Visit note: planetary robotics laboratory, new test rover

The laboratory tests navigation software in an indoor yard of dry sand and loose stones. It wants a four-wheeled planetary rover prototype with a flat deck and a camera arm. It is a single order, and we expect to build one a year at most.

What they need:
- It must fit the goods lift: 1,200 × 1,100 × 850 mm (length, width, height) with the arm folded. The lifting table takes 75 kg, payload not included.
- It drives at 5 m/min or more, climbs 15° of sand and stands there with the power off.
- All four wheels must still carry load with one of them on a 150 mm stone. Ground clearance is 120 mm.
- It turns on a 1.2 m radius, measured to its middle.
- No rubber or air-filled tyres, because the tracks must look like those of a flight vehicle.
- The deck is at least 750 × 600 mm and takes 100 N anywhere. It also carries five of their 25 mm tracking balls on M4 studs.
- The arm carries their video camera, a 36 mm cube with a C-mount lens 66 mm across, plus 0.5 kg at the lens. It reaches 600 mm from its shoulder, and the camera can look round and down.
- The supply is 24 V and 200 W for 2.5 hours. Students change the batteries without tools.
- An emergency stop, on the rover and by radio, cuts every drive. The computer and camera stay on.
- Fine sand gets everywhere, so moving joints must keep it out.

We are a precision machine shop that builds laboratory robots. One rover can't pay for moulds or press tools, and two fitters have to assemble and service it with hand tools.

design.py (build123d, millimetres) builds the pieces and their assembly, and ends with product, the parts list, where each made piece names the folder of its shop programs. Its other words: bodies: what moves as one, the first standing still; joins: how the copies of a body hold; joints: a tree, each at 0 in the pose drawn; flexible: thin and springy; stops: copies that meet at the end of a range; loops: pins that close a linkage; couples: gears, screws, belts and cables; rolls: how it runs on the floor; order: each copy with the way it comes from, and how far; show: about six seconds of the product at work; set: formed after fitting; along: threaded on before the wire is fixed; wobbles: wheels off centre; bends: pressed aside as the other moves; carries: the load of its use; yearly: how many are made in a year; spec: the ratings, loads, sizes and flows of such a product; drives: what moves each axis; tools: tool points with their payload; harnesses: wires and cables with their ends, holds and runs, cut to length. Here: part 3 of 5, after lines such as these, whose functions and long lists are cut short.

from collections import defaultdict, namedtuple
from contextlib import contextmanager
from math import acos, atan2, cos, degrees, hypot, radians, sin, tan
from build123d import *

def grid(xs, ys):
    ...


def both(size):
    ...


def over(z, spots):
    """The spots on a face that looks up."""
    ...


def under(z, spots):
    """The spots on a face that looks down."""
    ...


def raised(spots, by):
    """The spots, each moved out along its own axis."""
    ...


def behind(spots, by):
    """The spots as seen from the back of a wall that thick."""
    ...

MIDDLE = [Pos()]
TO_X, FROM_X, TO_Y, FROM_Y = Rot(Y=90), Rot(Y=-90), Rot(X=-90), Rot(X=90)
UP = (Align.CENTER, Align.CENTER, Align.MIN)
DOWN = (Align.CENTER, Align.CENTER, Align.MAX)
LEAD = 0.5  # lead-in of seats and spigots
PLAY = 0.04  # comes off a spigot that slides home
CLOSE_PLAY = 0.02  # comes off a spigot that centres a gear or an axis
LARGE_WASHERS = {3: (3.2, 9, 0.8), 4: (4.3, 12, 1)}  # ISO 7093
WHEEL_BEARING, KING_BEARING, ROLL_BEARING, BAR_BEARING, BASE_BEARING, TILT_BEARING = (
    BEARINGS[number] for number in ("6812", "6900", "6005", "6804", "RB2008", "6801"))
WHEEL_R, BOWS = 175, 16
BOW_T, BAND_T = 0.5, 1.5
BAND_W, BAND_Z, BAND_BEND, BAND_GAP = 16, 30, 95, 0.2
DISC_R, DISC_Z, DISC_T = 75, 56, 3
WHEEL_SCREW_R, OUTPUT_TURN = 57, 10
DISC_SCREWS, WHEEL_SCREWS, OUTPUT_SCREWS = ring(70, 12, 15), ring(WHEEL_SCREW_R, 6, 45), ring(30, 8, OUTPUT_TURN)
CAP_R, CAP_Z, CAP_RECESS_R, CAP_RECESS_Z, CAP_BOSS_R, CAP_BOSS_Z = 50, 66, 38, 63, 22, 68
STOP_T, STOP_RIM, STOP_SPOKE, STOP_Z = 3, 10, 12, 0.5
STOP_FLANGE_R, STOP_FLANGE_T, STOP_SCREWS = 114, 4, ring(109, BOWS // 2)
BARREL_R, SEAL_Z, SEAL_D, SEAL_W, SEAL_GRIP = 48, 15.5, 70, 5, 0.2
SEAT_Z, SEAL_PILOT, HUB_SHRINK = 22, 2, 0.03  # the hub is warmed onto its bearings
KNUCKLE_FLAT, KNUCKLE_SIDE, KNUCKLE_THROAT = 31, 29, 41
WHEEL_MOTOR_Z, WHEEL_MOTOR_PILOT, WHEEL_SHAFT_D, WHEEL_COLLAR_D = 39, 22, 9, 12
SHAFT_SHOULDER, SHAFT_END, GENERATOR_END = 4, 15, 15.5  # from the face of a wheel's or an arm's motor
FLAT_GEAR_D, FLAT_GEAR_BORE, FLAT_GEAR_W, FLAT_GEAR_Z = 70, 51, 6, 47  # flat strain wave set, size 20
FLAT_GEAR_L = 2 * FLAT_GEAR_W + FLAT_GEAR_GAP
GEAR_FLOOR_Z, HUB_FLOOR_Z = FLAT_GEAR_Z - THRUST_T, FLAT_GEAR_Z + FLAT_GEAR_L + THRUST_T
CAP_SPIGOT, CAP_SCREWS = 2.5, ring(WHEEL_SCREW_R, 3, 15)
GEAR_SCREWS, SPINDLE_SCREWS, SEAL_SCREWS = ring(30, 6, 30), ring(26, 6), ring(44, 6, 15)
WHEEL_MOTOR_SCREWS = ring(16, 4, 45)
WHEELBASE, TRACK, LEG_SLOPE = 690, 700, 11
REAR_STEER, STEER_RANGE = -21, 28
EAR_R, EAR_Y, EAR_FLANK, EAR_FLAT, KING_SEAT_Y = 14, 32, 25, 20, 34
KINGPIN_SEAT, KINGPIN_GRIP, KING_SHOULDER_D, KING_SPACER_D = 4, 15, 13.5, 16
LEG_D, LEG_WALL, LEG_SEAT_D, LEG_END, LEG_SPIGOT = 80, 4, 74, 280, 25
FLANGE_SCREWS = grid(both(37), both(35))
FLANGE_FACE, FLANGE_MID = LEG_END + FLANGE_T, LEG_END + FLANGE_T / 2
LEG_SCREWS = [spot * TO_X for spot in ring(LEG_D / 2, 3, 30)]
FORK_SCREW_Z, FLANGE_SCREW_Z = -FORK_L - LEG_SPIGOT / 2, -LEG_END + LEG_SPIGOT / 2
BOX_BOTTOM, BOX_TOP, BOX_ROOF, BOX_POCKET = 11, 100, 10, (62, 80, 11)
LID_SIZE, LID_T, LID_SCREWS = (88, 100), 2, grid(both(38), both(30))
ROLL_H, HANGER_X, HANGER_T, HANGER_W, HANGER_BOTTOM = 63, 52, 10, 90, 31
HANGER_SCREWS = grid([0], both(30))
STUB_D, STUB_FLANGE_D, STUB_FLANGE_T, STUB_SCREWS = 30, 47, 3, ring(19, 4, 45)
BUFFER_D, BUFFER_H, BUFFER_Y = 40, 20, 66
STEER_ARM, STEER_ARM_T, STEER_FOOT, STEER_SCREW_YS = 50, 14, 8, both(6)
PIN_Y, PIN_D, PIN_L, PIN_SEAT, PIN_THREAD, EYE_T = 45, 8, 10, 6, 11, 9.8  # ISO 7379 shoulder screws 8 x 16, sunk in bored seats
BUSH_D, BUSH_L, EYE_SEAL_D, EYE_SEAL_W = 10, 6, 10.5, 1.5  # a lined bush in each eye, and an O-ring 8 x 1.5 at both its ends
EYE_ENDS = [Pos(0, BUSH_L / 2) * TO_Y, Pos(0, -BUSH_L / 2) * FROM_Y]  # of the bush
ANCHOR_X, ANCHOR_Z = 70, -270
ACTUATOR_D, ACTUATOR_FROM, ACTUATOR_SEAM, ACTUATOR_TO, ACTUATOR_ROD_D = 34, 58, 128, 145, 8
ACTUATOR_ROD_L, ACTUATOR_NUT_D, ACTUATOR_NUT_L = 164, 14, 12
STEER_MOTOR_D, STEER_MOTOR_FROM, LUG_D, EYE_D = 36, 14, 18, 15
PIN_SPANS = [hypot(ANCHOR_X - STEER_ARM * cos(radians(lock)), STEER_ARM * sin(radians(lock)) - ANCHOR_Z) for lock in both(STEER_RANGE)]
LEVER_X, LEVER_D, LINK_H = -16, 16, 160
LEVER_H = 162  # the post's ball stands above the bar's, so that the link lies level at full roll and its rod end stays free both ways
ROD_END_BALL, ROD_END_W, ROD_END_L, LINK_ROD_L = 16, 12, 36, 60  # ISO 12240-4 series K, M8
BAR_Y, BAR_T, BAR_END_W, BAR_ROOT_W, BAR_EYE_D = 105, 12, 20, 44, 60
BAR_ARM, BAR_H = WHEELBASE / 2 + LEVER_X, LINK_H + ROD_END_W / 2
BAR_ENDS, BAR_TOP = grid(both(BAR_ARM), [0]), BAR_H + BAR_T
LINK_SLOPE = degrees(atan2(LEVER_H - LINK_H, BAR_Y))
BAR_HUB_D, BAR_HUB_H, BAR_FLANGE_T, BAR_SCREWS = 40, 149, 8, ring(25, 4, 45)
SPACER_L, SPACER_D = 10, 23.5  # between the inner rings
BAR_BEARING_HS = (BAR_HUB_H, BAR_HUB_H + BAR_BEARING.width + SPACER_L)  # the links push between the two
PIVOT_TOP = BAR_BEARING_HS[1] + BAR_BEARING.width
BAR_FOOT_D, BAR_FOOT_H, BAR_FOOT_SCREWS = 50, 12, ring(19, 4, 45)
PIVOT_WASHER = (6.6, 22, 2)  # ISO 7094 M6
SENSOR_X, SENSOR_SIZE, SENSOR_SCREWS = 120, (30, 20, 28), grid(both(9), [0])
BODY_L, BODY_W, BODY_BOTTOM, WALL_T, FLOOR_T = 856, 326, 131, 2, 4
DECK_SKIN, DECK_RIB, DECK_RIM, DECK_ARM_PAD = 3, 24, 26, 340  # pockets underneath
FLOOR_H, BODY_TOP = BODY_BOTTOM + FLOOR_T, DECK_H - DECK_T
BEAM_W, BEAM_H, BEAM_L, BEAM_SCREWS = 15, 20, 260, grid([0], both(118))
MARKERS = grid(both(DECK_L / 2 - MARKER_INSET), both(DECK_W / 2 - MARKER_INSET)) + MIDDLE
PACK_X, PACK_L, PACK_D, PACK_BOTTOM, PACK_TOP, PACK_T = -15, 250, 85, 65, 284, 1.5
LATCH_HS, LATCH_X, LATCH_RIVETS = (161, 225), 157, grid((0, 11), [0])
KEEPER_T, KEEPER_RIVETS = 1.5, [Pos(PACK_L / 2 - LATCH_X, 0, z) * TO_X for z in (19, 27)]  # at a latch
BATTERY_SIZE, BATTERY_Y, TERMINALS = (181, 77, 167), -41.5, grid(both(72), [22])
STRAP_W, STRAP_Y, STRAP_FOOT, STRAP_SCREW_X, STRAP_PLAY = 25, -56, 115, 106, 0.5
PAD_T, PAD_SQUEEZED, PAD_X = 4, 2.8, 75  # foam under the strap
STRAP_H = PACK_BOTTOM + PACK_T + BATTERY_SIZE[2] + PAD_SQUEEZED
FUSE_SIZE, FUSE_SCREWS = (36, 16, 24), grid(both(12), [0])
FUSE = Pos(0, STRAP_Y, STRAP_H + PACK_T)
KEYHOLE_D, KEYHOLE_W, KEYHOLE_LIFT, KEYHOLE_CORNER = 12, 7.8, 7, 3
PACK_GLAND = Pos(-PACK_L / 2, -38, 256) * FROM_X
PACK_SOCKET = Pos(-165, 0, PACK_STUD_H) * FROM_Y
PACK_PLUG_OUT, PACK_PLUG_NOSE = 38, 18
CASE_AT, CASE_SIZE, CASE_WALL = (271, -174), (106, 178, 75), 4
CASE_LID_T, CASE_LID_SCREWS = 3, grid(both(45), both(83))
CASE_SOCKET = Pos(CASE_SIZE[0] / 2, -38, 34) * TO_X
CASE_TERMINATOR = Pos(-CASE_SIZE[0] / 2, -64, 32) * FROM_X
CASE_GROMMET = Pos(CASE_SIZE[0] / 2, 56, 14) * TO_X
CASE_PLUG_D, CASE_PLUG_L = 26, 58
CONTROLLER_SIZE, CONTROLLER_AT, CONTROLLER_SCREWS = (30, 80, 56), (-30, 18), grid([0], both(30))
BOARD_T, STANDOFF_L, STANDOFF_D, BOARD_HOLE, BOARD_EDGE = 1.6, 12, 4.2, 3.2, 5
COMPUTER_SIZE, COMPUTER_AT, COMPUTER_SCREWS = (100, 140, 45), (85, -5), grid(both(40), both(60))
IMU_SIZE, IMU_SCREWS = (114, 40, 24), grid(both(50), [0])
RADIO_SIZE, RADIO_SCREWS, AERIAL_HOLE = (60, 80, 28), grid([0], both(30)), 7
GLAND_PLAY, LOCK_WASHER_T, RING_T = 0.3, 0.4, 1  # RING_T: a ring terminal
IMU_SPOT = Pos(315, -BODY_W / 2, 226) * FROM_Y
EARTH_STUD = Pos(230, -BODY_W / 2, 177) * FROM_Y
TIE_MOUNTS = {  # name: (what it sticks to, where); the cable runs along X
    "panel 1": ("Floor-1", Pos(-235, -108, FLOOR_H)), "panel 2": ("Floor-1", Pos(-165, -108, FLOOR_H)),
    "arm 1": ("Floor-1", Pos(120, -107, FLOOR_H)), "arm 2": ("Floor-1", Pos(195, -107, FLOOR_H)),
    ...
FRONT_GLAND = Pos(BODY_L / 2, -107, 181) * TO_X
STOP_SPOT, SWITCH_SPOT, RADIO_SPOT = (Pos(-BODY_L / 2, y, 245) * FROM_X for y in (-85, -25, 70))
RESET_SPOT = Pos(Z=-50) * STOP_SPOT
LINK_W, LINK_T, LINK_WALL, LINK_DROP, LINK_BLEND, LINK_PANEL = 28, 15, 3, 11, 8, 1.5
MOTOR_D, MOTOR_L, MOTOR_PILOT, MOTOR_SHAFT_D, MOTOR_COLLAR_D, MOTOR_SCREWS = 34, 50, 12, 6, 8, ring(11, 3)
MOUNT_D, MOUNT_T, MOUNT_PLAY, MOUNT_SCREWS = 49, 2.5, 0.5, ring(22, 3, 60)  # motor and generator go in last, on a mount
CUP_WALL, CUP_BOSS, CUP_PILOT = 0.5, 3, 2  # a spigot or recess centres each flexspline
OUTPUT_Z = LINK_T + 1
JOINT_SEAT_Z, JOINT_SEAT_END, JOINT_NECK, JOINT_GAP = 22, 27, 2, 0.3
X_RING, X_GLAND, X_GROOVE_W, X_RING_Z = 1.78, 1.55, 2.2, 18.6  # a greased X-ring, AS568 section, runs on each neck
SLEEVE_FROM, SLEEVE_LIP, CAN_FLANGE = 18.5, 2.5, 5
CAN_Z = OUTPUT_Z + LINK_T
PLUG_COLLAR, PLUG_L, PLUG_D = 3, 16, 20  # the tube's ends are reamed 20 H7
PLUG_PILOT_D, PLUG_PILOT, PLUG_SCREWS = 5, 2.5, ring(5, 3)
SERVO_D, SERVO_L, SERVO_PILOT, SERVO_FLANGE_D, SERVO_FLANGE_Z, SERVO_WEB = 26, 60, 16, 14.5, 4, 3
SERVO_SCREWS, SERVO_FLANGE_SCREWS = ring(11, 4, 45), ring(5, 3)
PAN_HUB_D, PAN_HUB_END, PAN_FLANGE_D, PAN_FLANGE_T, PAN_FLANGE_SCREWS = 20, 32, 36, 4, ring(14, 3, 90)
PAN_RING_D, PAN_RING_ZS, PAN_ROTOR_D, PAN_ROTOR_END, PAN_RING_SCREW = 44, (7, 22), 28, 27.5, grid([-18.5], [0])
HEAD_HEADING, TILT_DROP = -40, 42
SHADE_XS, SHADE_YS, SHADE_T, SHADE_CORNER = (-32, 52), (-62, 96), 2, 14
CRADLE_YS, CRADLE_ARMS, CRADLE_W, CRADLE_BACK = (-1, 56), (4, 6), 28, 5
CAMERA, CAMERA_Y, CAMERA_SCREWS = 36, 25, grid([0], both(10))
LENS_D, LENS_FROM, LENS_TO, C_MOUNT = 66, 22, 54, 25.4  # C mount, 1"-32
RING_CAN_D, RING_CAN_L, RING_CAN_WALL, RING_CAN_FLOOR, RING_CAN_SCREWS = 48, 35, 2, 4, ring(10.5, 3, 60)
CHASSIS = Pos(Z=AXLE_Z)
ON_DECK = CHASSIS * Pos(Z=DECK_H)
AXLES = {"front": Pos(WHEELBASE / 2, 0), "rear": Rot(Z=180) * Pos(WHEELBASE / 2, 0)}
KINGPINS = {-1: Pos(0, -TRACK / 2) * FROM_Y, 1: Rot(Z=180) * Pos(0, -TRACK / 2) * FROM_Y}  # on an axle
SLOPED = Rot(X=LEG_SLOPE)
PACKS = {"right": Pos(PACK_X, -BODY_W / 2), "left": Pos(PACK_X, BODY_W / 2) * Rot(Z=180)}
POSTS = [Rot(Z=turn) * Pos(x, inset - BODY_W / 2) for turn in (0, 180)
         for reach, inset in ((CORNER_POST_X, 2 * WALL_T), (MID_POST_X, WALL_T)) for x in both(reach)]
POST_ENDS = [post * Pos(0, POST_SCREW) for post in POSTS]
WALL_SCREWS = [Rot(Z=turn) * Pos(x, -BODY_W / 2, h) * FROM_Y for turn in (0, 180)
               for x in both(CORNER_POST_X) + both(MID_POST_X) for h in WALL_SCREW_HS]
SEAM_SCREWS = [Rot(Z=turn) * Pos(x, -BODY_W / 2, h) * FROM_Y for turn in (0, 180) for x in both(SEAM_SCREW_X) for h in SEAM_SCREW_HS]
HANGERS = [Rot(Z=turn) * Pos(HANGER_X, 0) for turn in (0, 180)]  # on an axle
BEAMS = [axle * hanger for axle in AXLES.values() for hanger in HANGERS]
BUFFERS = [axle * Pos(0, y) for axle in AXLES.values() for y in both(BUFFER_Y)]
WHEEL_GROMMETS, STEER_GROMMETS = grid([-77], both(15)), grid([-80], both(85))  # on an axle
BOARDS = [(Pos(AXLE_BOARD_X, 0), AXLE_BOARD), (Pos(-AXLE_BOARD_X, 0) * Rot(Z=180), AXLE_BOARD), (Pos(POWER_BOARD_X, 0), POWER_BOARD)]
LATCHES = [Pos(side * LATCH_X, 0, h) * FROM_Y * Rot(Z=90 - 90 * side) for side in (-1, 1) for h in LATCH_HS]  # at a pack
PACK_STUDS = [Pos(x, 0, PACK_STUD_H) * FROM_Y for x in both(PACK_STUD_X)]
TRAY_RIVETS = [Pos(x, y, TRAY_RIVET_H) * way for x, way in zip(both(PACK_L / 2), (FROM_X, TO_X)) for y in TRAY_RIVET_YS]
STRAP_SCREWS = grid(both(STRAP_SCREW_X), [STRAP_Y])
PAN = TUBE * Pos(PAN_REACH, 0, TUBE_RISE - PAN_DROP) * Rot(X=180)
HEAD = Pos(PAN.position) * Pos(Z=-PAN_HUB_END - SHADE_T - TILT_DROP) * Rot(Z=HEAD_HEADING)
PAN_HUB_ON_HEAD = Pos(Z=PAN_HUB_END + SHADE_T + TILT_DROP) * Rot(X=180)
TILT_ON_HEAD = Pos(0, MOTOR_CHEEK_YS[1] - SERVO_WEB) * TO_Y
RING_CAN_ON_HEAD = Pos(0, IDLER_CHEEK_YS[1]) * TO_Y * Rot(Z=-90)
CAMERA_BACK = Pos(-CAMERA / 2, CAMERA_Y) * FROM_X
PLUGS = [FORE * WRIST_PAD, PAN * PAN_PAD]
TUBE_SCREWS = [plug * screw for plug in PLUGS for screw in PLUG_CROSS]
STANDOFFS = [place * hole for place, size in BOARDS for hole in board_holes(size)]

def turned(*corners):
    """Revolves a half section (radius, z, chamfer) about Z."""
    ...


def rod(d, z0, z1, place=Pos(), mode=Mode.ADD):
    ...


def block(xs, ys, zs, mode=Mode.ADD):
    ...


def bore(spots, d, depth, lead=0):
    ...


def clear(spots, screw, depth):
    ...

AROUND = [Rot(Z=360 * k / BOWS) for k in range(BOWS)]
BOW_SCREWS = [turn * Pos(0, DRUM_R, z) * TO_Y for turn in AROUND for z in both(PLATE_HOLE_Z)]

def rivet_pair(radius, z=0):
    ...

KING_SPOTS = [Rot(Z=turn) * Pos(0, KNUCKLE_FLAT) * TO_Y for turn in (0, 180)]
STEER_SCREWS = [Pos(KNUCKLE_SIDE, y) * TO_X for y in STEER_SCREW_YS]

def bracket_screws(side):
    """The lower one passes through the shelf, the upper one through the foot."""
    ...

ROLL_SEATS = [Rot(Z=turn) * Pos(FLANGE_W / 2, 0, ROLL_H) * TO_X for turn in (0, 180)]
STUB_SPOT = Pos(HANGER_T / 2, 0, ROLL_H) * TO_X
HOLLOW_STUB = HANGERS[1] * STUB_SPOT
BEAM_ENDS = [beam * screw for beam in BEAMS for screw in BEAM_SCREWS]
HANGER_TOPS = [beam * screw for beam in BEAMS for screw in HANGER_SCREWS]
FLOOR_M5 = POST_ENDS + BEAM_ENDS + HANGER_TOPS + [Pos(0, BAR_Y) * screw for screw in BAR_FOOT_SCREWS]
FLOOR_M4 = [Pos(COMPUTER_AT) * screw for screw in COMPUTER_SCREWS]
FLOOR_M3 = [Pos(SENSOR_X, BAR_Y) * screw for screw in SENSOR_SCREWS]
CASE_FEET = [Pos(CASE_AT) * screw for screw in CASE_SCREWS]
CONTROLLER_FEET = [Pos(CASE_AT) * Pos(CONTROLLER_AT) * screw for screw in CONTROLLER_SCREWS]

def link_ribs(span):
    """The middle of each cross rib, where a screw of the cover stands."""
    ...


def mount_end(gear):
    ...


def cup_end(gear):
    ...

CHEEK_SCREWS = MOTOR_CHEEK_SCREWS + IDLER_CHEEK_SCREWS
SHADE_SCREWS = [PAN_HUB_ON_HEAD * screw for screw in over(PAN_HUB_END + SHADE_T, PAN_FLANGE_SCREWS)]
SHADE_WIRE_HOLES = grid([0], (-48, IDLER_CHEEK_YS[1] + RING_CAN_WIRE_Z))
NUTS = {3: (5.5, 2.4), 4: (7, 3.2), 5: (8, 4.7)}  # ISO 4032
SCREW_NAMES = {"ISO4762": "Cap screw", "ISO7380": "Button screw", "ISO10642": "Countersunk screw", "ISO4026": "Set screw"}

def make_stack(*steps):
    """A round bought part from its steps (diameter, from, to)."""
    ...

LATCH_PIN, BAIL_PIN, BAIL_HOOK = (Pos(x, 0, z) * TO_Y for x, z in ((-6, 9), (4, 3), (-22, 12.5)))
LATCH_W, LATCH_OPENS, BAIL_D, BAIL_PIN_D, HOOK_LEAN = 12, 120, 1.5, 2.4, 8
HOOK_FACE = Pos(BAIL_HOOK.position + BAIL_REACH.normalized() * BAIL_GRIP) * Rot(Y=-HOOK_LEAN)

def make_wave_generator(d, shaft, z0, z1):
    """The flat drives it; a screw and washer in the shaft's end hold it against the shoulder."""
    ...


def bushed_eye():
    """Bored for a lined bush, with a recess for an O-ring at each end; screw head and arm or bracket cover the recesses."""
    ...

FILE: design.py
def make_steering_motor():
    """The actuator's rear housing, with its lug."""
    lug, outside = LUG_D / 2, STEER_MOTOR_D / 2
    with BuildPart() as motor:
        turned((0, -lug), (lug, -lug, 3), (lug, STEER_MOTOR_FROM), (outside, STEER_MOTOR_FROM, 3), (outside, ACTUATOR_FROM, LEAD), (0, ACTUATOR_FROM))
        for side in (-1, 1):
            block(both(LUG_D), (side * EYE_T / 2, side * LUG_D), (-lug, STEER_MOTOR_FROM), Mode.SUBTRACT)
        bushed_eye()
    return motor.part


def make_steering_actuator():
    """The tube: gearing and thrust bearing at the rear, then the nut's way, whose two ends are the steering's stops."""
    outside, (shortest, longest) = ACTUATOR_D / 2, PIN_SPANS
    with BuildPart() as case:
        turned((0, ACTUATOR_FROM), (outside, ACTUATOR_FROM), (outside, ACTUATOR_SEAM - 1), (outside - 1, ACTUATOR_SEAM), (outside, ACTUATOR_SEAM + 1),
               (outside, ACTUATOR_TO, 2.5), (9, ACTUATOR_TO), (9, ACTUATOR_TO + 5, 1), (0, ACTUATOR_TO + 5))
        rod(ACTUATOR_NUT_D + 0.08, shortest - ACTUATOR_ROD_L, longest - ACTUATOR_ROD_L + ACTUATOR_NUT_L, mode=Mode.SUBTRACT)
        rod(ACTUATOR_ROD_D + 0.08, ACTUATOR_SEAM, ACTUATOR_TO + 5, mode=Mode.SUBTRACT)
    return case.part


def make_steering_rod():
    with BuildPart() as pushrod:
        rod(ACTUATOR_ROD_D, -ACTUATOR_ROD_L, 0)
        rod(ACTUATOR_NUT_D, -ACTUATOR_ROD_L, ACTUATOR_NUT_L - ACTUATOR_ROD_L)
        rod(EYE_D, -EYE_T / 2, EYE_T / 2, TO_Y)
        bushed_eye()
    return pushrod.part


def make_arm_motor():
    with BuildPart() as motor:
        turned((0, -MOTOR_L), (MOTOR_D / 2 - 1, -MOTOR_L, 1), (MOTOR_D / 2 - 1, 6 - MOTOR_L), (MOTOR_D / 2, 6 - MOTOR_L), (MOTOR_D / 2, 0), (0, 0))
        rod(MOTOR_PILOT - PLAY, 0, 2)
        bore(over(2, MIDDLE), MOTOR_COLLAR_D + 0.06, 14)
        bore(MOTOR_SCREWS, 3, 8)
    return motor.part


def make_circular_spline(gear):
    with BuildPart() as spline:
        rod(gear.d - CLOSE_PLAY, LINK_T - gear.width, LINK_T)
        Hole(gear.cup / 2 + 0.1)
        clear(over(LINK_T, gear.screws + gear.sleeve_screws), gear.screw, gear.width)
    return spline.part


def make_flexspline(gear):
    start, end = LINK_T - gear.width + 0.5, cup_end(gear)
    with BuildPart() as cup:
        rod(gear.cup, start, end - CUP_BOSS + CUP_WALL)
        rod(gear.boss - CLOSE_PLAY, end - CUP_BOSS, end)
        Hole(gear.boss_bore / 2)
        rod(gear.cup - 2 * CUP_WALL, start, end - CUP_BOSS, mode=Mode.SUBTRACT)
        clear(over(end, gear.boss_screws), gear.boss_screw, CUP_BOSS)
    return cup.part


def make_cup_generator(gear):
    return make_wave_generator(gear.cup - 2 * CUP_WALL - 0.2, MOTOR_SHAFT_D, LINK_T - gear.width + 0.5, GENERATOR_END)


def make_wrist_servo():
    with BuildPart() as case:
        turned((0, -SERVO_L), (SERVO_D / 2, -SERVO_L, 1), (SERVO_D / 2, 0), (0, 0))
        rod(SERVO_PILOT - PLAY, 0, 2)
        bore(over(2, MIDDLE), SERVO_FLANGE_D + 0.06, 14)
        bore(SERVO_SCREWS, 2, 6)
    return case.part


def make_wrist_flange():
    with BuildPart() as flange:
        rod(SERVO_FLANGE_D, -11.9, SERVO_FLANGE_Z)
        bore(over(SERVO_FLANGE_Z, SERVO_FLANGE_SCREWS), 2.5, 7)
    return flange.part


def make_pan_ring_stator():
    with BuildPart() as stator:
        rod(PAN_RING_D, *PAN_RING_ZS)
        rod(6, SERVO_WEB, PAN_RING_ZS[0], PAN_RING_SCREW[0])
        Hole(PAN_ROTOR_D / 2 + 0.05)
        clear(over(PAN_RING_ZS[1], PAN_RING_SCREW), 2.5, PAN_RING_ZS[1])
        bore(over(PAN_RING_ZS[1], PAN_RING_SCREW), 5, 4)
    return stator.part


PAN_SET_SCREW = Pos(0, PAN_HUB_D / 2 + 4, (PAN_RING_ZS[1] + PAN_ROTOR_END) / 2) * TO_Y


def make_pan_ring_rotor():
    with BuildPart() as rotor:
        rod(PAN_ROTOR_D, PAN_RING_ZS[0], PAN_ROTOR_END)
        Hole(PAN_HUB_D / 2 + 0.05)
        bore(raised([PAN_SET_SCREW], 1), 3, 7)
    return rotor.part


CAPSULE_D, CAPSULE_L, CAPSULE_FLANGE, CAPSULE_NOSE = 12.5, 13, 1.5, 6


def make_tilt_ring_stator():
    with BuildPart() as stator:
        rod(28, 0, CAPSULE_FLANGE)
        rod(CAPSULE_D, 0, CAPSULE_L)
        bore(under(0, MIDDLE), 6.1, 11)
        rod(8.1, 2, 11, mode=Mode.SUBTRACT)
        clear(under(0, RING_CAN_SCREWS), 2.5, CAPSULE_FLANGE)
    return stator.part


def make_tilt_ring_rotor():
    return make_stack((6, -CAPSULE_NOSE, 3), (8, 2.05, 10.95))


# ================================================================ bought electrics
def make_camera():
    with BuildPart() as camera:
        Box(CAMERA, CAMERA, CAMERA, align=DOWN)
        chamfer(camera.edges().filter_by(Axis.Z), 3)
        bore(CAMERA_SCREWS, 3, 6)
        bore(under(-CAMERA, MIDDLE), C_MOUNT, 6)
    return camera.part


def make_lens():
    mount, outside = CAMERA / 2, LENS_D / 2
    with BuildPart() as lens:
        turned((0, mount - 4), (C_MOUNT / 2, mount - 4), (C_MOUNT / 2, mount), (16, mount), (16, LENS_FROM), (outside, LENS_FROM, 3),
               (outside, LENS_TO - 8, 1), (outside - 2, LENS_TO - 8), (outside - 2, LENS_TO), (outside - 5, LENS_TO), (outside - 6, LENS_TO - 3),
               (13, LENS_TO - 3), (13, LENS_TO), (10, LENS_TO), (9, LENS_TO - 3), (0, LENS_TO - 2))
    return lens.part


def make_unit(size, screws, screw):
    """A boxed unit that stands on Z = 0, with threads in its base."""
    with BuildPart() as unit:
        Box(*size, align=UP)
        fillet(unit.edges().filter_by(Axis.Z), 3)
        bore(under(0, screws), screw, 8)
    return unit.part


def make_radio():
    with BuildPart() as radio:
        add(make_unit(RADIO_SIZE, RADIO_SCREWS, 3))
        rod(6.35, -10, 0)  # SMA jack
    return radio.part


def make_aerial():
    with BuildPart() as aerial:
        turned((0, 0), (5, 0), (5, 12), (3.5, 50, 1), (0, 50))
        bore(under(0, MIDDLE), 6.35, 9)
    return aerial.part


def make_battery():
    with BuildPart() as battery:
        Box(*BATTERY_SIZE, align=UP)
        chamfer(battery.edges().group_by(Axis.Z)[-1], 2)
        bore(over(BATTERY_SIZE[2], TERMINALS), 5, 10)
    return battery.part


def make_foam_pad():
    with BuildPart() as pad:
        Box(STRAP_W, STRAP_W, PAD_T, align=DOWN)
    return pad.part


SWITCH_DEPTH, SOCKET_DEPTH, SOCKET_FACE = 42, 14, 4

SWITCH_BODY = ((20, -SWITCH_DEPTH, -12), (22, -12, 0), (30, 0, 8))


def make_main_switch():
    with BuildPart() as switch:
        for step in SWITCH_BODY:
            rod(*step)
        block(both(14), both(3), (8, 22))
    return switch.part


def make_socket(thread, flange):
    with BuildPart() as socket:
        rod(thread, -SOCKET_DEPTH, 0)
        rod(flange, 0, SOCKET_FACE)
        rod(thread, SOCKET_FACE, SOCKET_FACE + 8)
    return socket.part


def make_case_plug():
    outside, end = CASE_PLUG_D / 2, CASE_PLUG_L
    with BuildPart() as plug:
        turned((0, SOCKET_FACE), (outside, SOCKET_FACE, 1), (outside, 20, 1), (outside - 2, 20), (outside - 2, 23), (outside - 0.5, 23), (outside - 0.5, 36, 1),
               (outside - 3.5, 36), (outside - 3.5, 39), (outside - 2, 39), (outside - 2, end, 3), (0, end))
        bore(under(SOCKET_FACE, MIDDLE), 16, 9)
    return plug.part


def make_terminator():
    with BuildPart() as plug:
        turned((0, SOCKET_FACE), (8, SOCKET_FACE, 1), (8, 18, 1), (6.5, 18), (6.5, 40, 2), (0, 40))
        bore(under(SOCKET_FACE, MIDDLE), 12, 9)
    return plug.part


def make_pack_plug():
    with BuildPart() as plug:
        turned((0, SOCKET_FACE), (10, SOCKET_FACE, 1), (10, 20, 1), (8, 20), (8, PACK_PLUG_OUT + 9, 2), (0, PACK_PLUG_OUT + 9))
        rod(12, 0, PACK_PLUG_NOSE, Pos(Z=PACK_PLUG_OUT) * FROM_X)
        bore(under(SOCKET_FACE, MIDDLE), 16, 9)
    return plug.part


# ================================================================ how it goes together
places, bodies, screws_used, grommets = defaultdict(list), defaultdict(list), {}, {}
joins, joints, stops, loops, couples, drives, wheels, bends = [], [], [], [], [], [], [], []
order = []
benches = [order]
OUT, IN = (0, 0, 1), (0, 0, -1)


def point(place, *at):
    return [round(v, 3) for v in (place * Pos(*at)).position]


def heading(place, *way):
    return [round(v, 5) for v in (place * Pos(*way)).position - place.position]


def copy_of(piece, place, body):
    places[piece].append(place)
    name = f"{piece}-{len(places[piece])}"
    bodies[body].append(name)
    return name


def step(names, way, travel):
    benches[-1].append({"put": names, "from": list(way), "travel": travel})


def led_in(*moves):
    """Gives the last step a way of several moves, from its place outward."""
    benches[-1][-1] = {"put": benches[-1][-1]["put"], "path": list(moves)}


def put(piece, body, frame, spots=MIDDLE, way=OUT, travel=30, join=None):
    """Fits a copy at each spot of the frame; each comes along way, in its own coordinates."""
    names, steps = [], defaultdict(list)
    for spot in spots:
        names.append(copy_of(piece, frame * spot, body))
        steps[tuple(heading(frame * spot, *way))].append(names[-1])
    for direction, together in steps.items():
        step(together, direction, travel)
    if join:
        joins.extend([name, *join] for name in names)
    return names


def screw(standard, d, length, body, frame, spots=MIDDLE):
    piece = f"{SCREW_NAMES[standard]} M{d}x{length}"
    screws_used[piece] = (standard, d, length)
    return put(piece, body, frame, spots, travel=length + d)


def cap_screw(*size_and_place):
    return screw("ISO4762", *size_and_place)


def button_screw(*size_and_place):
    return screw("ISO7380", *size_and_place)


def sunk_screw(*size_and_place):
    return screw("ISO10642", *size_and_place)


def unit(parts, place, way=OUT, travel=30):
    """The parts (piece, body) of one bought unit, fitted together."""
    names = [copy_of(piece, place, body) for piece, body in parts]
    step(names, heading(place, *way), travel)
    return names


def bearing(number, inner_body, outer_body, place, way=OUT, travel=30):
    return unit([(f"Bearing {number} inner ring", inner_body), (f"Bearing {number} outer ring", outer_body)], place, way, travel)


def pressed(rings, housing):
    """The outer ring is tight in its seat; the inner ring is a push fit against a shoulder."""
    joins.append([rings[1], housing, "press"])


def bearing_pair(body, housing, place, heights):
    """Two bearings for a post of the frame, and the spacer through which its screw clamps their inner rings."""
    pressed(bearing("6804", "frame", body, place * Pos(Z=heights[0]), IN, 35), housing)
    put("Bearing spacer", "frame", place * Pos(Z=heights[1] - SPACER_L), travel=45)
    pressed(bearing("6804", "frame", body, place * Pos(Z=heights[1]), OUT, 35), housing)


def fit_generator(piece, body, motor_face, screw_d):
    """The shaft's flat carries the torque; the end screw only retains, and is set with threadlocker."""
    generator, = put(piece, body, motor_face)
    put(f"Large washer M{screw_d}", body, motor_face * Pos(Z=GENERATOR_END))
    button_screw(screw_d, 2 * screw_d, body, motor_face * Pos(Z=GENERATOR_END + LARGE_WASHERS[screw_d][2]))
    return generator


@contextmanager
def group(name, frame, way=OUT, travel=60):
    """What is fitted inside is built on a bench first."""
    benches.append([])
    yield
    steps = benches.pop()
    benches[-1].append({"group": name, "steps": steps})
    step([f"@{name}"], heading(frame, *way), travel)


def hinge(name, on, moves, place, axis=OUT, **more):
    joints.append({"name": name, "type": "hinge", "on": on, "moves": moves, "at": point(place), "axis": heading(place, *axis), **more})


def drive(joint, by, rated, peak, speed, brake=True):
    drives.append({"joint": joint, "by": by, "rated": rated, "peak": peak, "speed": speed, "brake": brake})


def strain_wave(joint, on, place, ratio, generator, spline):
    hinge(f"{joint} rotor", on, f"{joint} rotor", place)
    couples.append({"follows": f"{joint} rotor", "drive": joint, "ratio": ratio, "between": [generator, spline], "unit": True})


# ---------------------------------------------------------------- frame
def build_frame():
    floor, = put("Floor", "frame", CHASSIS * Pos(Z=BODY_BOTTOM))
    put("Standoff", "frame", CHASSIS, over(BODY_BOTTOM, STANDOFFS), IN, 15, (floor, "press"))  # self-clinching, flush head not drawn
    put("Boot", "frame", CHASSIS, over(FLOOR_H, BAR_ENDS[::-1]), travel=40)
    put("Post", "frame", CHASSIS, POSTS)
    put("Cross beam", "frame", CHASSIS, over(FLOOR_H, BEAMS))
    button_screw(5, 16, "frame", CHASSIS, under(BODY_BOTTOM, POST_ENDS + BEAM_ENDS))
    put("Buffer", "frame", CHASSIS, over(BODY_BOTTOM, BUFFERS), IN)
    button_screw(8, 12, "frame", CHASSIS, over(FLOOR_H, BUFFERS))


# ---------------------------------------------------------------- axles
Corner = namedtuple("Corner", "name end side kingpin hub")
CORNERS = [Corner(f"{end} {'left' if (side > 0) == (end == 'front') else 'right'}", end, side, CHASSIS * axle * kingpin,
                  CHASSIS * axle * kingpin * Rot(Y=REAR_STEER if end == "rear" else 0))
           for end, axle in AXLES.items() for side, kingpin in KINGPINS.items()]
BOX_EDGE = TRACK / 2 - FLANGE_FACE / cos(radians(LEG_SLOPE)) + BOX_TOP * tan(radians(LEG_SLOPE))
BOX_RISE, BUFFER_FACE = BOX_TOP - ROLL_H, BODY_BOTTOM - BUFFER_H - ROLL_H
ROLL_RANGE = round(degrees(atan2(BOX_EDGE, BOX_RISE) - acos(BUFFER_FACE / hypot(BOX_EDGE, BOX_RISE))), 1)


def locks(corner):
    return [limit - (REAR_STEER if corner.end == "rear" else 0) for limit in both(STEER_RANGE)]


def build_hub_drive(corner):
    place, knuckle, wheel = corner.hub, f"{corner.name} knuckle", f"{corner.name} wheel"
    with group(f"{corner.name} drive", place):
        put("Knuckle", knuckle, place * Rot(Z=90 - 90 * corner.side))
        arm = place * Rot(Y=90 - 90 * corner.side)
        with group(f"{corner.name} hub", place):
            hub, = put("Hub", wheel, place)
            pairs = [bearing("6812", knuckle, wheel, place * Pos(Z=SEAT_Z + k * WHEEL_BEARING.width), IN) for k in (1, 0)]
            holder, = put("Seal ring", wheel, place, way=IN)
            sunk_screw(3, 16, wheel, place, under(SEAL_Z, SEAL_SCREWS))
            put("Hub seal", wheel, place * Pos(Z=SEAL_Z), way=IN, join=(holder, "press"))
        with group(f"{corner.name} motor", place, travel=100):
            put("Motor flange", knuckle, place)
            motor = unit([("Wheel motor", knuckle), ("Wheel motor shaft", f"{wheel} rotor")], place * Pos(Z=WHEEL_MOTOR_Z), IN)
            sunk_screw(3, 12, knuckle, place, over(GEAR_FLOOR_Z, WHEEL_MOTOR_SCREWS))
        sunk_screw(4, 12, knuckle, place, over(GEAR_FLOOR_Z, SPINDLE_SCREWS))
        gear = place * Pos(Z=FLAT_GEAR_Z)
        put("Thrust washer", knuckle, place * Pos(Z=GEAR_FLOOR_Z))
        put("Wheel gear fixed spline", knuckle, gear)
        put("Spline screw class 10.9", knuckle, gear, over(FLAT_GEAR_W, GEAR_SCREWS), travel=13)  # their clamp carries the wheel's torque
        # Band and both splines first, then the generator; the mesh is checked before the cap goes on.
        spline, = put("Wheel gear output spline", wheel, gear)
        generator = fit_generator("Wheel wave generator", f"{wheel} rotor", place * Pos(Z=WHEEL_MOTOR_Z), 4)
        put("Thrust washer", wheel, gear * Pos(Z=FLAT_GEAR_L) * Rot(Z=OUTPUT_TURN))
        put("Hub cap", wheel, place)
        cap_screw(4, 8, wheel, place, over(CAP_RECESS_Z, OUTPUT_SCREWS))
        sunk_screw(3, 8, wheel, place, over(DISC_Z, CAP_SCREWS))
        button_screw(4, 8, wheel, place * Pos(Z=CAP_BOSS_Z))
        put("Steering arm", knuckle, arm, way=(1, 0, 0))
        cap_screw(4, 14, knuckle, arm, raised(STEER_SCREWS, STEER_FOOT))
    for rings in pairs:
        pressed(rings, hub)
    hinge(f"{corner.name} steering", f"{corner.end} axle", knuckle, place, (0, 1, 0), range=locks(corner))
    ahead = place if "left" in corner.name else place * Rot(X=180)
    hinge(wheel, knuckle, wheel, ahead)
    strain_wave(wheel, knuckle, ahead, -160, generator, spline)
    # The motor gives 65 mN m x 800 x 0.5 = 26 N m at 1.4 A and 4400 rpm / 800; its bridge limits it to 1.84 A, 34 N m.
    drive(wheel, motor, 20, 34, 33)


def actuator_place(corner):
    """Z runs from the anchor to the pin on the steering arm."""
    anchor = (corner.kingpin * Pos(corner.side * ANCHOR_X, PIN_Y + PIN_L / 2, ANCHOR_Z)).position
    pin = (corner.hub * Pos(corner.side * STEER_ARM, PIN_Y + PIN_L / 2)).position
    return Plane(anchor, x_dir=Vector(OUT).cross(pin - anchor), z_dir=pin - anchor).location, (pin - anchor).length


def build_steering(corner):
    case, pushrod, axle, knuckle = f"{corner.name} actuator", f"{corner.name} rod", f"{corner.end} axle", f"{corner.name} knuckle"
    anchor, length = actuator_place(corner)
    eye = anchor * Pos(Z=length)
    with group(case, anchor, (corner.side, 0, 0), 16):
        actuator = [copy_of("Steering actuator", anchor, case), copy_of("Steering rod", eye, pushrod)]
        motor = copy_of("Steering motor", anchor, case)
        step([*actuator, motor], OUT, 30)
        for place, lug, body in ((anchor, motor, case), (eye, actuator[1], pushrod)):
            put("Eye bush", body, place * Pos(0, -BUSH_L / 2) * TO_Y, travel=15, join=(lug, "press"))
            put("Eye seal", body, place, EYE_ENDS, travel=10, join=(lug, "press"))
    for place, body in ((anchor, axle), (eye, knuckle)):
        put("Shoulder screw", body, place * Pos(0, -PIN_L / 2) * TO_Y, travel=22)
    hinge(case, axle, case, anchor, (0, 1, 0))
    joints.append({"name": pushrod, "type": "slide", "on": case, "moves": pushrod, "at": point(anchor, 0, 0, ACTUATOR_TO), "axis": heading(anchor, *OUT)})
    loops.append({"between": [pushrod, knuckle], "at": point(eye), "axis": OUT})
    stops.extend({"joint": f"{corner.name} steering", "at": at, "between": actuator} for at in locks(corner))
    drive(f"{corner.name} steering", actuator, 13, 22, 11.5, brake=False)


def build_leg(corner):
    """A leg is finished on the bench: the motor's lead is passed through each open piece as that goes on."""
    axle, knuckle, leg = f"{corner.end} axle", f"{corner.name} knuckle", corner.kingpin * SLOPED
    with group(f"{corner.name} leg", leg):
        fork, = put("Fork", axle, leg)
        build_hub_drive(corner)
        put("Kingpin spacer", knuckle, corner.hub, KING_SPOTS)
        for spot in raised(KING_SPOTS, KING_SEAT_Y - KNUCKLE_FLAT):
            pressed(bearing("6900", knuckle, axle, corner.hub * spot), fork)
        put("Kingpin", knuckle, corner.hub, KING_SPOTS)
        cap_screw(5, 25, knuckle, corner.hub, raised(KING_SPOTS, KINGPIN_GRIP))
        put("Leg", axle, leg, way=IN)
        put("Leg flange", axle, leg, way=IN)
        sunk_screw(4, 10, axle, leg, over(FORK_SCREW_Z, LEG_SCREWS) + over(FLANGE_SCREW_Z, LEG_SCREWS))
        grommets[corner.name, "leg"], = put("Grommet", axle, leg, under(-FLANGE_MID - FLOOR_T, MIDDLE), travel=12)
    for spot in over(-LEG_END, FLANGE_SCREWS):
        cap_screw(5, 20, axle, leg * spot)
        led_in(heading(leg, 0, 0, 25), heading(leg, 5 * spot.position.X, 0, 0))
    put(f"{'Left' if corner.side > 0 else 'Right'} actuator bracket", axle, corner.kingpin, way=(0, -1, 0), travel=80)
    for length, spot in zip((40, 14), bracket_screws(corner.side)):
        cap_screw(4, length, axle, corner.kingpin * spot)
    build_steering(corner)


def build_axle(end):
    place, axle = CHASSIS * AXLES[end], f"{end} axle"
    with group(axle, place, IN):
        box, = put("Axle box", axle, place)
        post, = put("Lever post", axle, place * Pos(LEVER_X, 0, BOX_TOP))
        cap_screw(8, 20, axle, place, under(BOX_TOP - BOX_ROOF, [Pos(LEVER_X, 0)]))
        for hanger, seat, stub in zip(HANGERS, ROLL_SEATS, ("Pivot stub", "Hollow stub")):
            rings = bearing("6005", "frame", axle, place * seat * Pos(Z=-ROLL_BEARING.width))
            put("Hanger", "frame", place * hanger, way=(1, 0, 0))
            pivot, = put(stub, "frame", place * hanger * STUB_SPOT)
            sunk_screw(3, 10, "frame", place * hanger * STUB_SPOT, STUB_SCREWS)
            pressed(rings, box)
        for corner in (corner for corner in CORNERS if corner.end == end):
            build_leg(corner)
        grommets[end, "stub"], = put("Deep grommet", "frame", place * HOLLOW_STUB, travel=16, join=(pivot, "press"))
    cap_screw(5, 35, "frame", place, over(FLOOR_H + BEAM_H, [hanger * spot for hanger in HANGERS for spot in HANGER_SCREWS]))
    # The ground sets an axle's angle, and the differential holds the body between the two
    joints.insert(0, {"name": f"{end} roll", "type": "hinge", "on": "frame", "moves": axle, "at": point(place, 0, 0, ROLL_H),
                      "axis": heading(place, 1, 0, 0), "range": both(ROLL_RANGE), "holds_by": "load"})
    first = 1 if end == "front" else 3
    stops.extend({"joint": f"{end} roll", "at": at, "between": [box, f"Buffer-{first + k}"]} for k, at in enumerate(both(ROLL_RANGE)))
    bends.append([f"Boot-{len(places['Lever post'])}", post])
    for use, holes in (("wheel", WHEEL_GROMMETS), ("steering", STEER_GROMMETS)):
        grommets[end, use] = put("Grommet", "frame", place, over(FLOOR_H, holes), travel=10)


def build_differential():
    middle = CHASSIS * Pos(0, BAR_Y)
    put("Bar pivot", "frame", middle * Pos(Z=FLOOR_H))
    button_screw(5, 16, "frame", middle, under(BODY_BOTTOM, BAR_FOOT_SCREWS))
    put("Bar sensor", "frame", middle * Pos(SENSOR_X, 0, FLOOR_H))
    button_screw(3, 10, "frame", CHASSIS, under(BODY_BOTTOM, FLOOR_M3))
    with group("differential", CHASSIS, travel=170):
        hub, = put("Bar hub", "bar", middle)
        bearing_pair("bar", hub, middle, BAR_BEARING_HS)
        bar, = put("Differential bar", "bar", middle * Pos(Z=BAR_H))
        cap_screw(4, 20, "bar", middle, over(BAR_TOP, BAR_SCREWS))
        put("Magnet", "bar", middle * Pos(SENSOR_X, 0, BAR_H), way=IN, join=(bar, "glue"))
        for end, x in zip(("rear", "front"), both(BAR_ARM)):
            link = f"{end} link"
            at_bar, at_post = middle * Pos(x, 0, LINK_H) * Rot(Z=-90), CHASSIS * Pos(x, 0, LEVER_H) * Rot(Z=90)
            from_bar, from_post = at_bar * Rot(Y=-LINK_SLOPE), at_post * Rot(Y=LINK_SLOPE)
            with group(link, CHASSIS, IN):
                put("Link rod", link, from_post * Pos((BAR_Y + LINK_ROD_L) / 2, 0) * TO_X)
                for place, ball, body in ((from_bar, at_bar, "bar"), (from_post, at_post, f"{end} axle")):
                    put("Link lock nut", link, place * Pos(ROD_END_L, 0) * TO_X, way=IN)
                    step([copy_of("Rod end", place, link), copy_of("Rod end ball", ball, body)], heading(place, -1, 0, 0), 30)
            cap_screw(8, 35, "bar", middle * Pos(x, 0, BAR_TOP))
            put("Link nut", "bar", at_bar, under(-ROD_END_W / 2, MIDDLE))
            joints.append({"name": link, "type": "ball", "on": f"{end} axle", "moves": link, "at": point(at_post), "axis": [0, 1, 0]})
            loops.append({"between": [link, "bar"], "type": "ball", "at": point(at_bar), "axis": OUT})
    hinge("differential", "frame", "bar", middle * Pos(Z=LINK_H))
    put("Pivot washer", "frame", middle * Pos(Z=PIVOT_TOP))
    cap_screw(6, 20, "frame", middle * Pos(Z=PIVOT_TOP + PIVOT_WASHER[2]))
    for end, axle in AXLES.items():
        cap_screw(8, 25, f"{end} axle", CHASSIS * axle * Pos(LEVER_X, 0, LEVER_H + ROD_END_W / 2))


def build_wheel(corner):
    place, wheel = corner.hub, f"{corner.name} wheel"
    with group(wheel, place, travel=150):
        put("Wheel drum", wheel, place)
        put("Stop disc", wheel, place * Pos(Z=STOP_Z), way=IN, travel=45)
        button_screw(3, 8, wheel, place, under(STOP_Z - STOP_T, STOP_SCREWS))
        put("Hub disc", wheel, place * Pos(Z=DISC_Z))
        button_screw(3, 8, wheel, place, over(DISC_Z + DISC_T, DISC_SCREWS))
        bands = []
        for which, side in (("inner", place * Rot(Y=180)), ("outer", place)):
            with group(f"{wheel} {which} bows", side):
                bands += put("Tread band", wheel, side * Pos(Z=BAND_Z))
                put("Spring bow", wheel, side, AROUND)
        plates = put("Tread plate", wheel, place, AROUND, (0, 1, 0), 10)
        for band, z in zip(bands, both(BAND_Z)):
            for turn, plate in zip(AROUND, plates):
                rivets = put("Tread rivet", wheel, place * turn, rivet_pair(WHEEL_R, z), travel=6, join=(band, "stake"))
                joins.extend([rivet, plate, "stake"] for rivet in rivets)  # this head comes ready formed
        button_screw(3, 5, wheel, place, raised(BOW_SCREWS, BOW_T))
    button_screw(4, 12, wheel, place, over(DISC_Z + DISC_T, WHEEL_SCREWS))
    wheels.append([wheel, *plates])


# ---------------------------------------------------------------- body
EARTH_RING = CHASSIS * behind([EARTH_STUD], WALL_T + LOCK_WASHER_T + NUTS[3][1])[0]


def panel_part(piece, nut, spot, wall=WALL_T, frame=CHASSIS):
    """A switch, socket or gland, and the nut behind the wall."""
    put(piece, "frame", frame * spot, travel=50)
    put(nut, "frame", frame, behind([spot], wall), travel=45 if nut == "Panel nut M22" else 14)


def build_body():
    for (place, size), piece in zip(BOARDS, ("Axle board", "Axle board", "Power board")):
        put(piece, "frame", CHASSIS * Pos(Z=BODY_BOTTOM + STANDOFF_L) * place)
    cap_screw(3, 6, "frame", CHASSIS, over(BODY_BOTTOM + STANDOFF_L + BOARD_T, STANDOFFS))
    put("Computer", "frame", CHASSIS * Pos(*COMPUTER_AT, FLOOR_H))
    button_screw(4, 10, "frame", CHASSIS * Pos(COMPUTER_AT), under(BODY_BOTTOM, COMPUTER_SCREWS))
    with group("front wall", CHASSIS, (1, 0, 0)):
        put("Front wall", "frame", CHASSIS)
        panel_part("Gland M16", "Panel nut M16", FRONT_GLAND)
    with group("rear wall", CHASSIS, (-1, 0, 0)):
        put("Rear wall", "frame", CHASSIS)
        panel_part("Stop button", "Panel nut M22", STOP_SPOT)
        panel_part("Reset button", "Panel nut M22", RESET_SPOT)
        panel_part("Main switch", "Panel nut M22", SWITCH_SPOT)
        put("Radio", "frame", CHASSIS, behind([RADIO_SPOT], WALL_T))
        button_screw(3, 8, "frame", CHASSIS * RADIO_SPOT, RADIO_SCREWS)
        put("Aerial", "frame", CHASSIS * RADIO_SPOT)
    for side, pack in PACKS.items():
        with group(f"{side} wall", pack, (0, -1, 0)):
            put(f"{side.capitalize()} wall", "frame", CHASSIS)
            put("Pack stud", "frame", CHASSIS * pack, PACK_STUDS)
            put("Nut M5", "frame", CHASSIS * pack, behind(PACK_STUDS, WALL_T))
            panel_part("Pack socket", "Panel nut M16", pack * PACK_SOCKET)
            if side == "right":
                put("Inertial sensor", "frame", CHASSIS, behind([IMU_SPOT], WALL_T))
                button_screw(3, 8, "frame", CHASSIS * IMU_SPOT, IMU_SCREWS)
                button_screw(3, 10, "frame", CHASSIS * EARTH_STUD)
                put("Lock washer", "frame", CHASSIS, behind([EARTH_STUD], WALL_T))
                put("Nut M3", "frame", CHASSIS, behind([EARTH_STUD], WALL_T + LOCK_WASHER_T))
    button_screw(3, 10, "frame", CHASSIS, WALL_SCREWS)
    button_screw(3, 8, "frame", CHASSIS, SEAM_SCREWS)
    put("Nut M3", "frame", CHASSIS, behind(SEAM_SCREWS, 2 * WALL_T))
    for host, spot in TIE_MOUNTS.values():
        put("Tie mount", "frame", CHASSIS * spot, travel=10, join=(host, "glue"))  # mounts and pads stick by their own tape
    put("Nut M3", "frame", EARTH_RING * Pos(Z=RING_T), travel=10)


CASE = ON_DECK * Pos(CASE_AT)


def build_deck():
    for end, axle in AXLES.items():
        put("Axle lid", f"{end} axle", CHASSIS * axle * Pos(Z=BOX_BOTTOM - LID_T), way=IN)
        button_screw(3, 8, f"{end} axle", CHASSIS * axle, under(BOX_BOTTOM - LID_T, LID_SCREWS))
    with group("deck", ON_DECK):
        put("Deck", "frame", ON_DECK)
        put("Arm controller", "frame", CASE * Pos(CONTROLLER_AT))
        with group("black box", CASE, travel=80):
            put("Black box", "frame", CASE)
            put("Case socket", "frame", CASE * CASE_SOCKET)
            put("Bus socket", "frame", CASE * CASE_TERMINATOR)
            put("Bus terminator", "frame", CASE * CASE_TERMINATOR)
        button_screw(4, 10, "frame", ON_DECK, under(-DECK_SKIN, CASE_FEET + CONTROLLER_FEET))
    sunk_screw(5, 20, "frame", ON_DECK, POST_ENDS)
    put("Case plug", "frame", CASE * CASE_SOCKET)
    put("Marker", "frame", ON_DECK, MARKERS)


def close_black_box():
    top = CASE * Pos(Z=CASE_SIZE[2])
    grommets["arm"], = put("Grommet", "frame", CASE * CASE_GROMMET, travel=12)
    put("Black box lid", "frame", top, travel=10)
    put("Lid screw", "frame", top, CASE_LID_SCREWS, travel=13)


BATTERY = Pos(0, BATTERY_Y, PACK_BOTTOM + PACK_T)


def build_pack(side):
    place = CHASSIS * PACKS[side]
    with group(f"{side} pack", place, (0, -1, 0)):
        put("Battery tray", "frame", place)
        put("Battery", "frame", place * BATTERY, travel=180)
        cap_screw(5, 8, "frame", place * BATTERY, over(BATTERY_SIZE[2] + RING_T, TERMINALS))
        with group(f"{side} strap", place, travel=180):
            strap, = put("Battery strap", "frame", place)
            put("Foam pad", "frame", place, over(STRAP_H, grid(both(PAD_X), [STRAP_Y])), IN, 10, (strap, "glue"))
            put("Pack fuse", "frame", place * FUSE)
            button_screw(3, 8, "frame", place * FUSE, under(-PACK_T, FUSE_SCREWS))
        button_screw(4, 8, "frame", place, under(PACK_BOTTOM, STRAP_SCREWS))
        put("Nut M4", "frame", place, over(PACK_BOTTOM + 2 * PACK_T, STRAP_SCREWS))
        put("Side cover", "frame", place, way=(0, -1, 0), travel=90)
        put("Rivet", "frame", place, TRAY_RIVETS)
        panel_part("Gland M12", "Panel nut M12", PACK_GLAND, PACK_T, place)
        keepers = put("Latch keeper", "frame", place, LATCHES, (1, 0, 0))
        put("Rivet", "frame", place, [latch * rivet for latch in LATCHES for rivet in raised(KEEPER_RIVETS, KEEPER_T)])
    led_in([0, 0, KEYHOLE_LIFT], heading(place, 0, -60, 0))
    for count, (latch, keeper) in enumerate(zip(LATCHES, keepers), 1):
        lever, bail, base = f"{side} latch {count}", f"{side} bail {count}", place * latch
        parts = unit([("Latch base", "frame"), ("Latch lever", lever), ("Latch bail", bail), ("Latch pin", bail)], base, heading(HOOK_FACE, *OUT))
        put("Rivet", "frame", base, behind(LATCH_RIVETS, WALL_T), travel=15)
        hinge(lever, "frame", lever, base * LATCH_PIN, IN, range=[0, LATCH_OPENS], holds_by=parts[:2])
        hinge(bail, lever, bail, base * BAIL_PIN, IN)
        stops.append({"joint": lever, "at": 0, "between": parts[:2]})
        # As the lever opens, the bail slides out along the hook's face.
        loops.append({"between": ["frame", bail], "type": "slot", "at": point(base * BAIL_HOOK), "axis": heading(base * BAIL_HOOK, *IN),
                      "along": heading(base * HOOK_FACE, *OUT)})
    put("Pack plug", "frame", place * PACK_SOCKET)


# ---------------------------------------------------------------- arm
# A motor could give 24 mN m x 1400 x 0.55 = 18 N m at its joint. The ratings are what the gear sets bear on average and at a peak,
# and each drive's two current limits are set to them: 48 and 59 % of the motor's rated current at base and elbow.
# The encoders are absolute over all the joint's travel and need no supply to keep their count.
# In each joint the round cup is meshed with the circular spline first, in view through the motor's opening. The generator goes in last,
# while its motor turns it slowly from a bench supply.
def build_motor(joint, body, place, size, floor, screw_length):
    """Motor and wave generator, on a mount or on the turret."""
    motor = unit([("Arm motor", body), ("Arm motor shaft", f"{joint} rotor")], place, IN)
    sunk_screw(3, screw_length, body, place, over(floor, MOTOR_SCREWS))
    return motor, fit_generator(f"Wave generator size {size}", f"{joint} rotor", place, 3)


def build_arm_joint(joint, fixed, moving, place, link, beam, span, gear, size, rating, **swing):
    """Shoulder or elbow: the link that is driven goes on with its seal and bearing, then the can, then the motor."""
    name = joint.capitalize()
    put(f"Circular spline size {size}", fixed, place)
    cap_screw(gear.screw, 2 * gear.width, fixed, place, over(LINK_T, gear.screws))
    with group(moving, place):
        arm, = put(moving.capitalize(), moving, link)
        cover = link * beam * Pos(Z=CAN_Z)
        put(f"{moving.capitalize()} cover", moving, cover, join=(arm, "glue"))
        sunk_screw(2.5, 8, moving, cover, grid(link_ribs(span), [0]))
        put(f"{name} seal", moving, link * Pos(Z=X_RING_Z), way=IN, travel=10)
        bearing(gear.bearing, fixed, moving, place * Pos(Z=JOINT_SEAT_Z))
        put(f"{name} sleeve", fixed, place)
    cap_screw(gear.screw, 25, fixed, place, over(JOINT_SEAT_END + SLEEVE_LIP, gear.sleeve_screws))
    with group(f"{joint} can", place):
        put(f"{name} can", moving, link)
        if joint == "elbow":
            put("Elbow spacer", moving, link * Pos(Z=cup_end(gear)), way=IN)
        cup, = put(f"Flexspline size {size}", moving, link, way=IN)
        cap_screw(gear.boss_screw, 35 if joint == "elbow" else 10, moving, link, under(cup_end(gear) - CUP_BOSS, gear.boss_screws))
    cap_screw(2.5, 10, moving, link, over(CAN_Z + CAN_FLANGE, gear.can_screws))
    with group(f"{joint} motor", place, IN, 30):
        put(f"{name} motor mount", fixed, place)
        motor, generator = build_motor(joint, fixed, place, size, mount_end(gear), 16)
    cap_screw(2.5, 8, fixed, place, under(0, MOUNT_SCREWS))
    hinge(joint, fixed, moving, place * Pos(Z=OUTPUT_Z + LINK_T / 2), **swing)
    strain_wave(joint, fixed, place, -100, generator, cup)
    drive(joint, motor, *rating)

def build_head():
    hub, tilt, can = HEAD * PAN_HUB_ON_HEAD, HEAD * TILT_ON_HEAD, HEAD * RING_CAN_ON_HEAD
    put("Pan housing", "forearm", PAN)
    put("Tube plug", "forearm", PLUGS[1])
    cap_screw(3, 25, "forearm", PLUGS[1], over(PLUG_COLLAR + PLUG_L, PLUG_SCREWS))
    pan_servo = [copy_of("Wrist servo", PAN, "forearm"), copy_of("Wrist servo flange", hub, "yoke")]
    step(pan_servo, OUT, 40)
    sunk_screw(2, 8, "forearm", PAN, over(SERVO_WEB, SERVO_SCREWS))
    step([copy_of("Pan slip ring stator", PAN, "forearm"), copy_of("Pan slip ring rotor", hub, "yoke")], IN, 30)
    cap_screw(2.5, 20, "forearm", PAN, over(PAN_RING_ZS[1] - 4, PAN_RING_SCREW))
    put("Pan hub", "yoke", hub)
    cap_screw(2.5, 10, "yoke", hub, over(2 * SERVO_FLANGE_Z, SERVO_FLANGE_SCREWS))
    screw("ISO4026", 3, 4, "yoke", hub * PAN_SET_SCREW)
    put("Shade", "yoke", HEAD, way=IN)
    put("Small grommet", "yoke", HEAD, over(TILT_DROP + SHADE_T, SHADE_WIRE_HOLES), travel=8)
    button_screw(3, 6, "yoke", HEAD, SHADE_SCREWS)
    with group("tilt unit", HEAD, IN):
        put("Motor cheek", "yoke", HEAD)
        tilt_servo = unit([("Wrist servo", "yoke"), ("Wrist servo flange", "camera")], tilt, IN)
        sunk_screw(2, 8, "yoke", tilt, over(SERVO_WEB, SERVO_SCREWS))
        cradle, = put("Cradle", "camera", HEAD, way=(0, 1, 0))
        sunk_screw(2.5, 10, "camera", tilt, over(SERVO_FLANGE_Z + CRADLE_ARMS[0], SERVO_FLANGE_SCREWS))
        rings = bearing("6801", "yoke", "camera", HEAD * Pos(0, CRADLE_YS[1] - TILT_BEARING.width) * TO_Y)
        with group("idler", can):
            put("Idler cheek", "yoke", HEAD)
            axle, = put("Slip ring can", "yoke", can)
            unit([("Tilt slip ring stator", "yoke"), ("Tilt slip ring rotor", "camera")], can * Pos(Z=RING_CAN_FLOOR), travel=45)
            cap_screw(2.5, 10, "yoke", can, over(RING_CAN_FLOOR + CAPSULE_FLANGE, RING_CAN_SCREWS))
        pressed(rings, cradle)
        put("Camera", "camera", HEAD * CAMERA_BACK, way=IN, travel=40)
        button_screw(3, 10, "camera", HEAD * CAMERA_BACK, over(CRADLE_BACK, CAMERA_SCREWS))
        put("Lens", "camera", HEAD * Pos(0, CAMERA_Y) * TO_X)
    button_screw(3, 8, "yoke", HEAD, over(TILT_DROP + SHADE_T, CHEEK_SCREWS))
    put("Can cap", "yoke", can * Pos(Z=RING_CAN_L), join=(axle, "press"))
    hinge("wrist roll", "forearm", "yoke", PAN, IN, range=[-125, 150], after={"elbow": -60})  # the head turns clear once the arm unfolds
    hinge("wrist pitch", "yoke", "camera", tilt, range=[-8, 172])
    drive("wrist roll", pan_servo, 1.5, 3, 30, brake=False)
    drive("wrist pitch", tilt_servo, 1.5, 3, 30, brake=False)
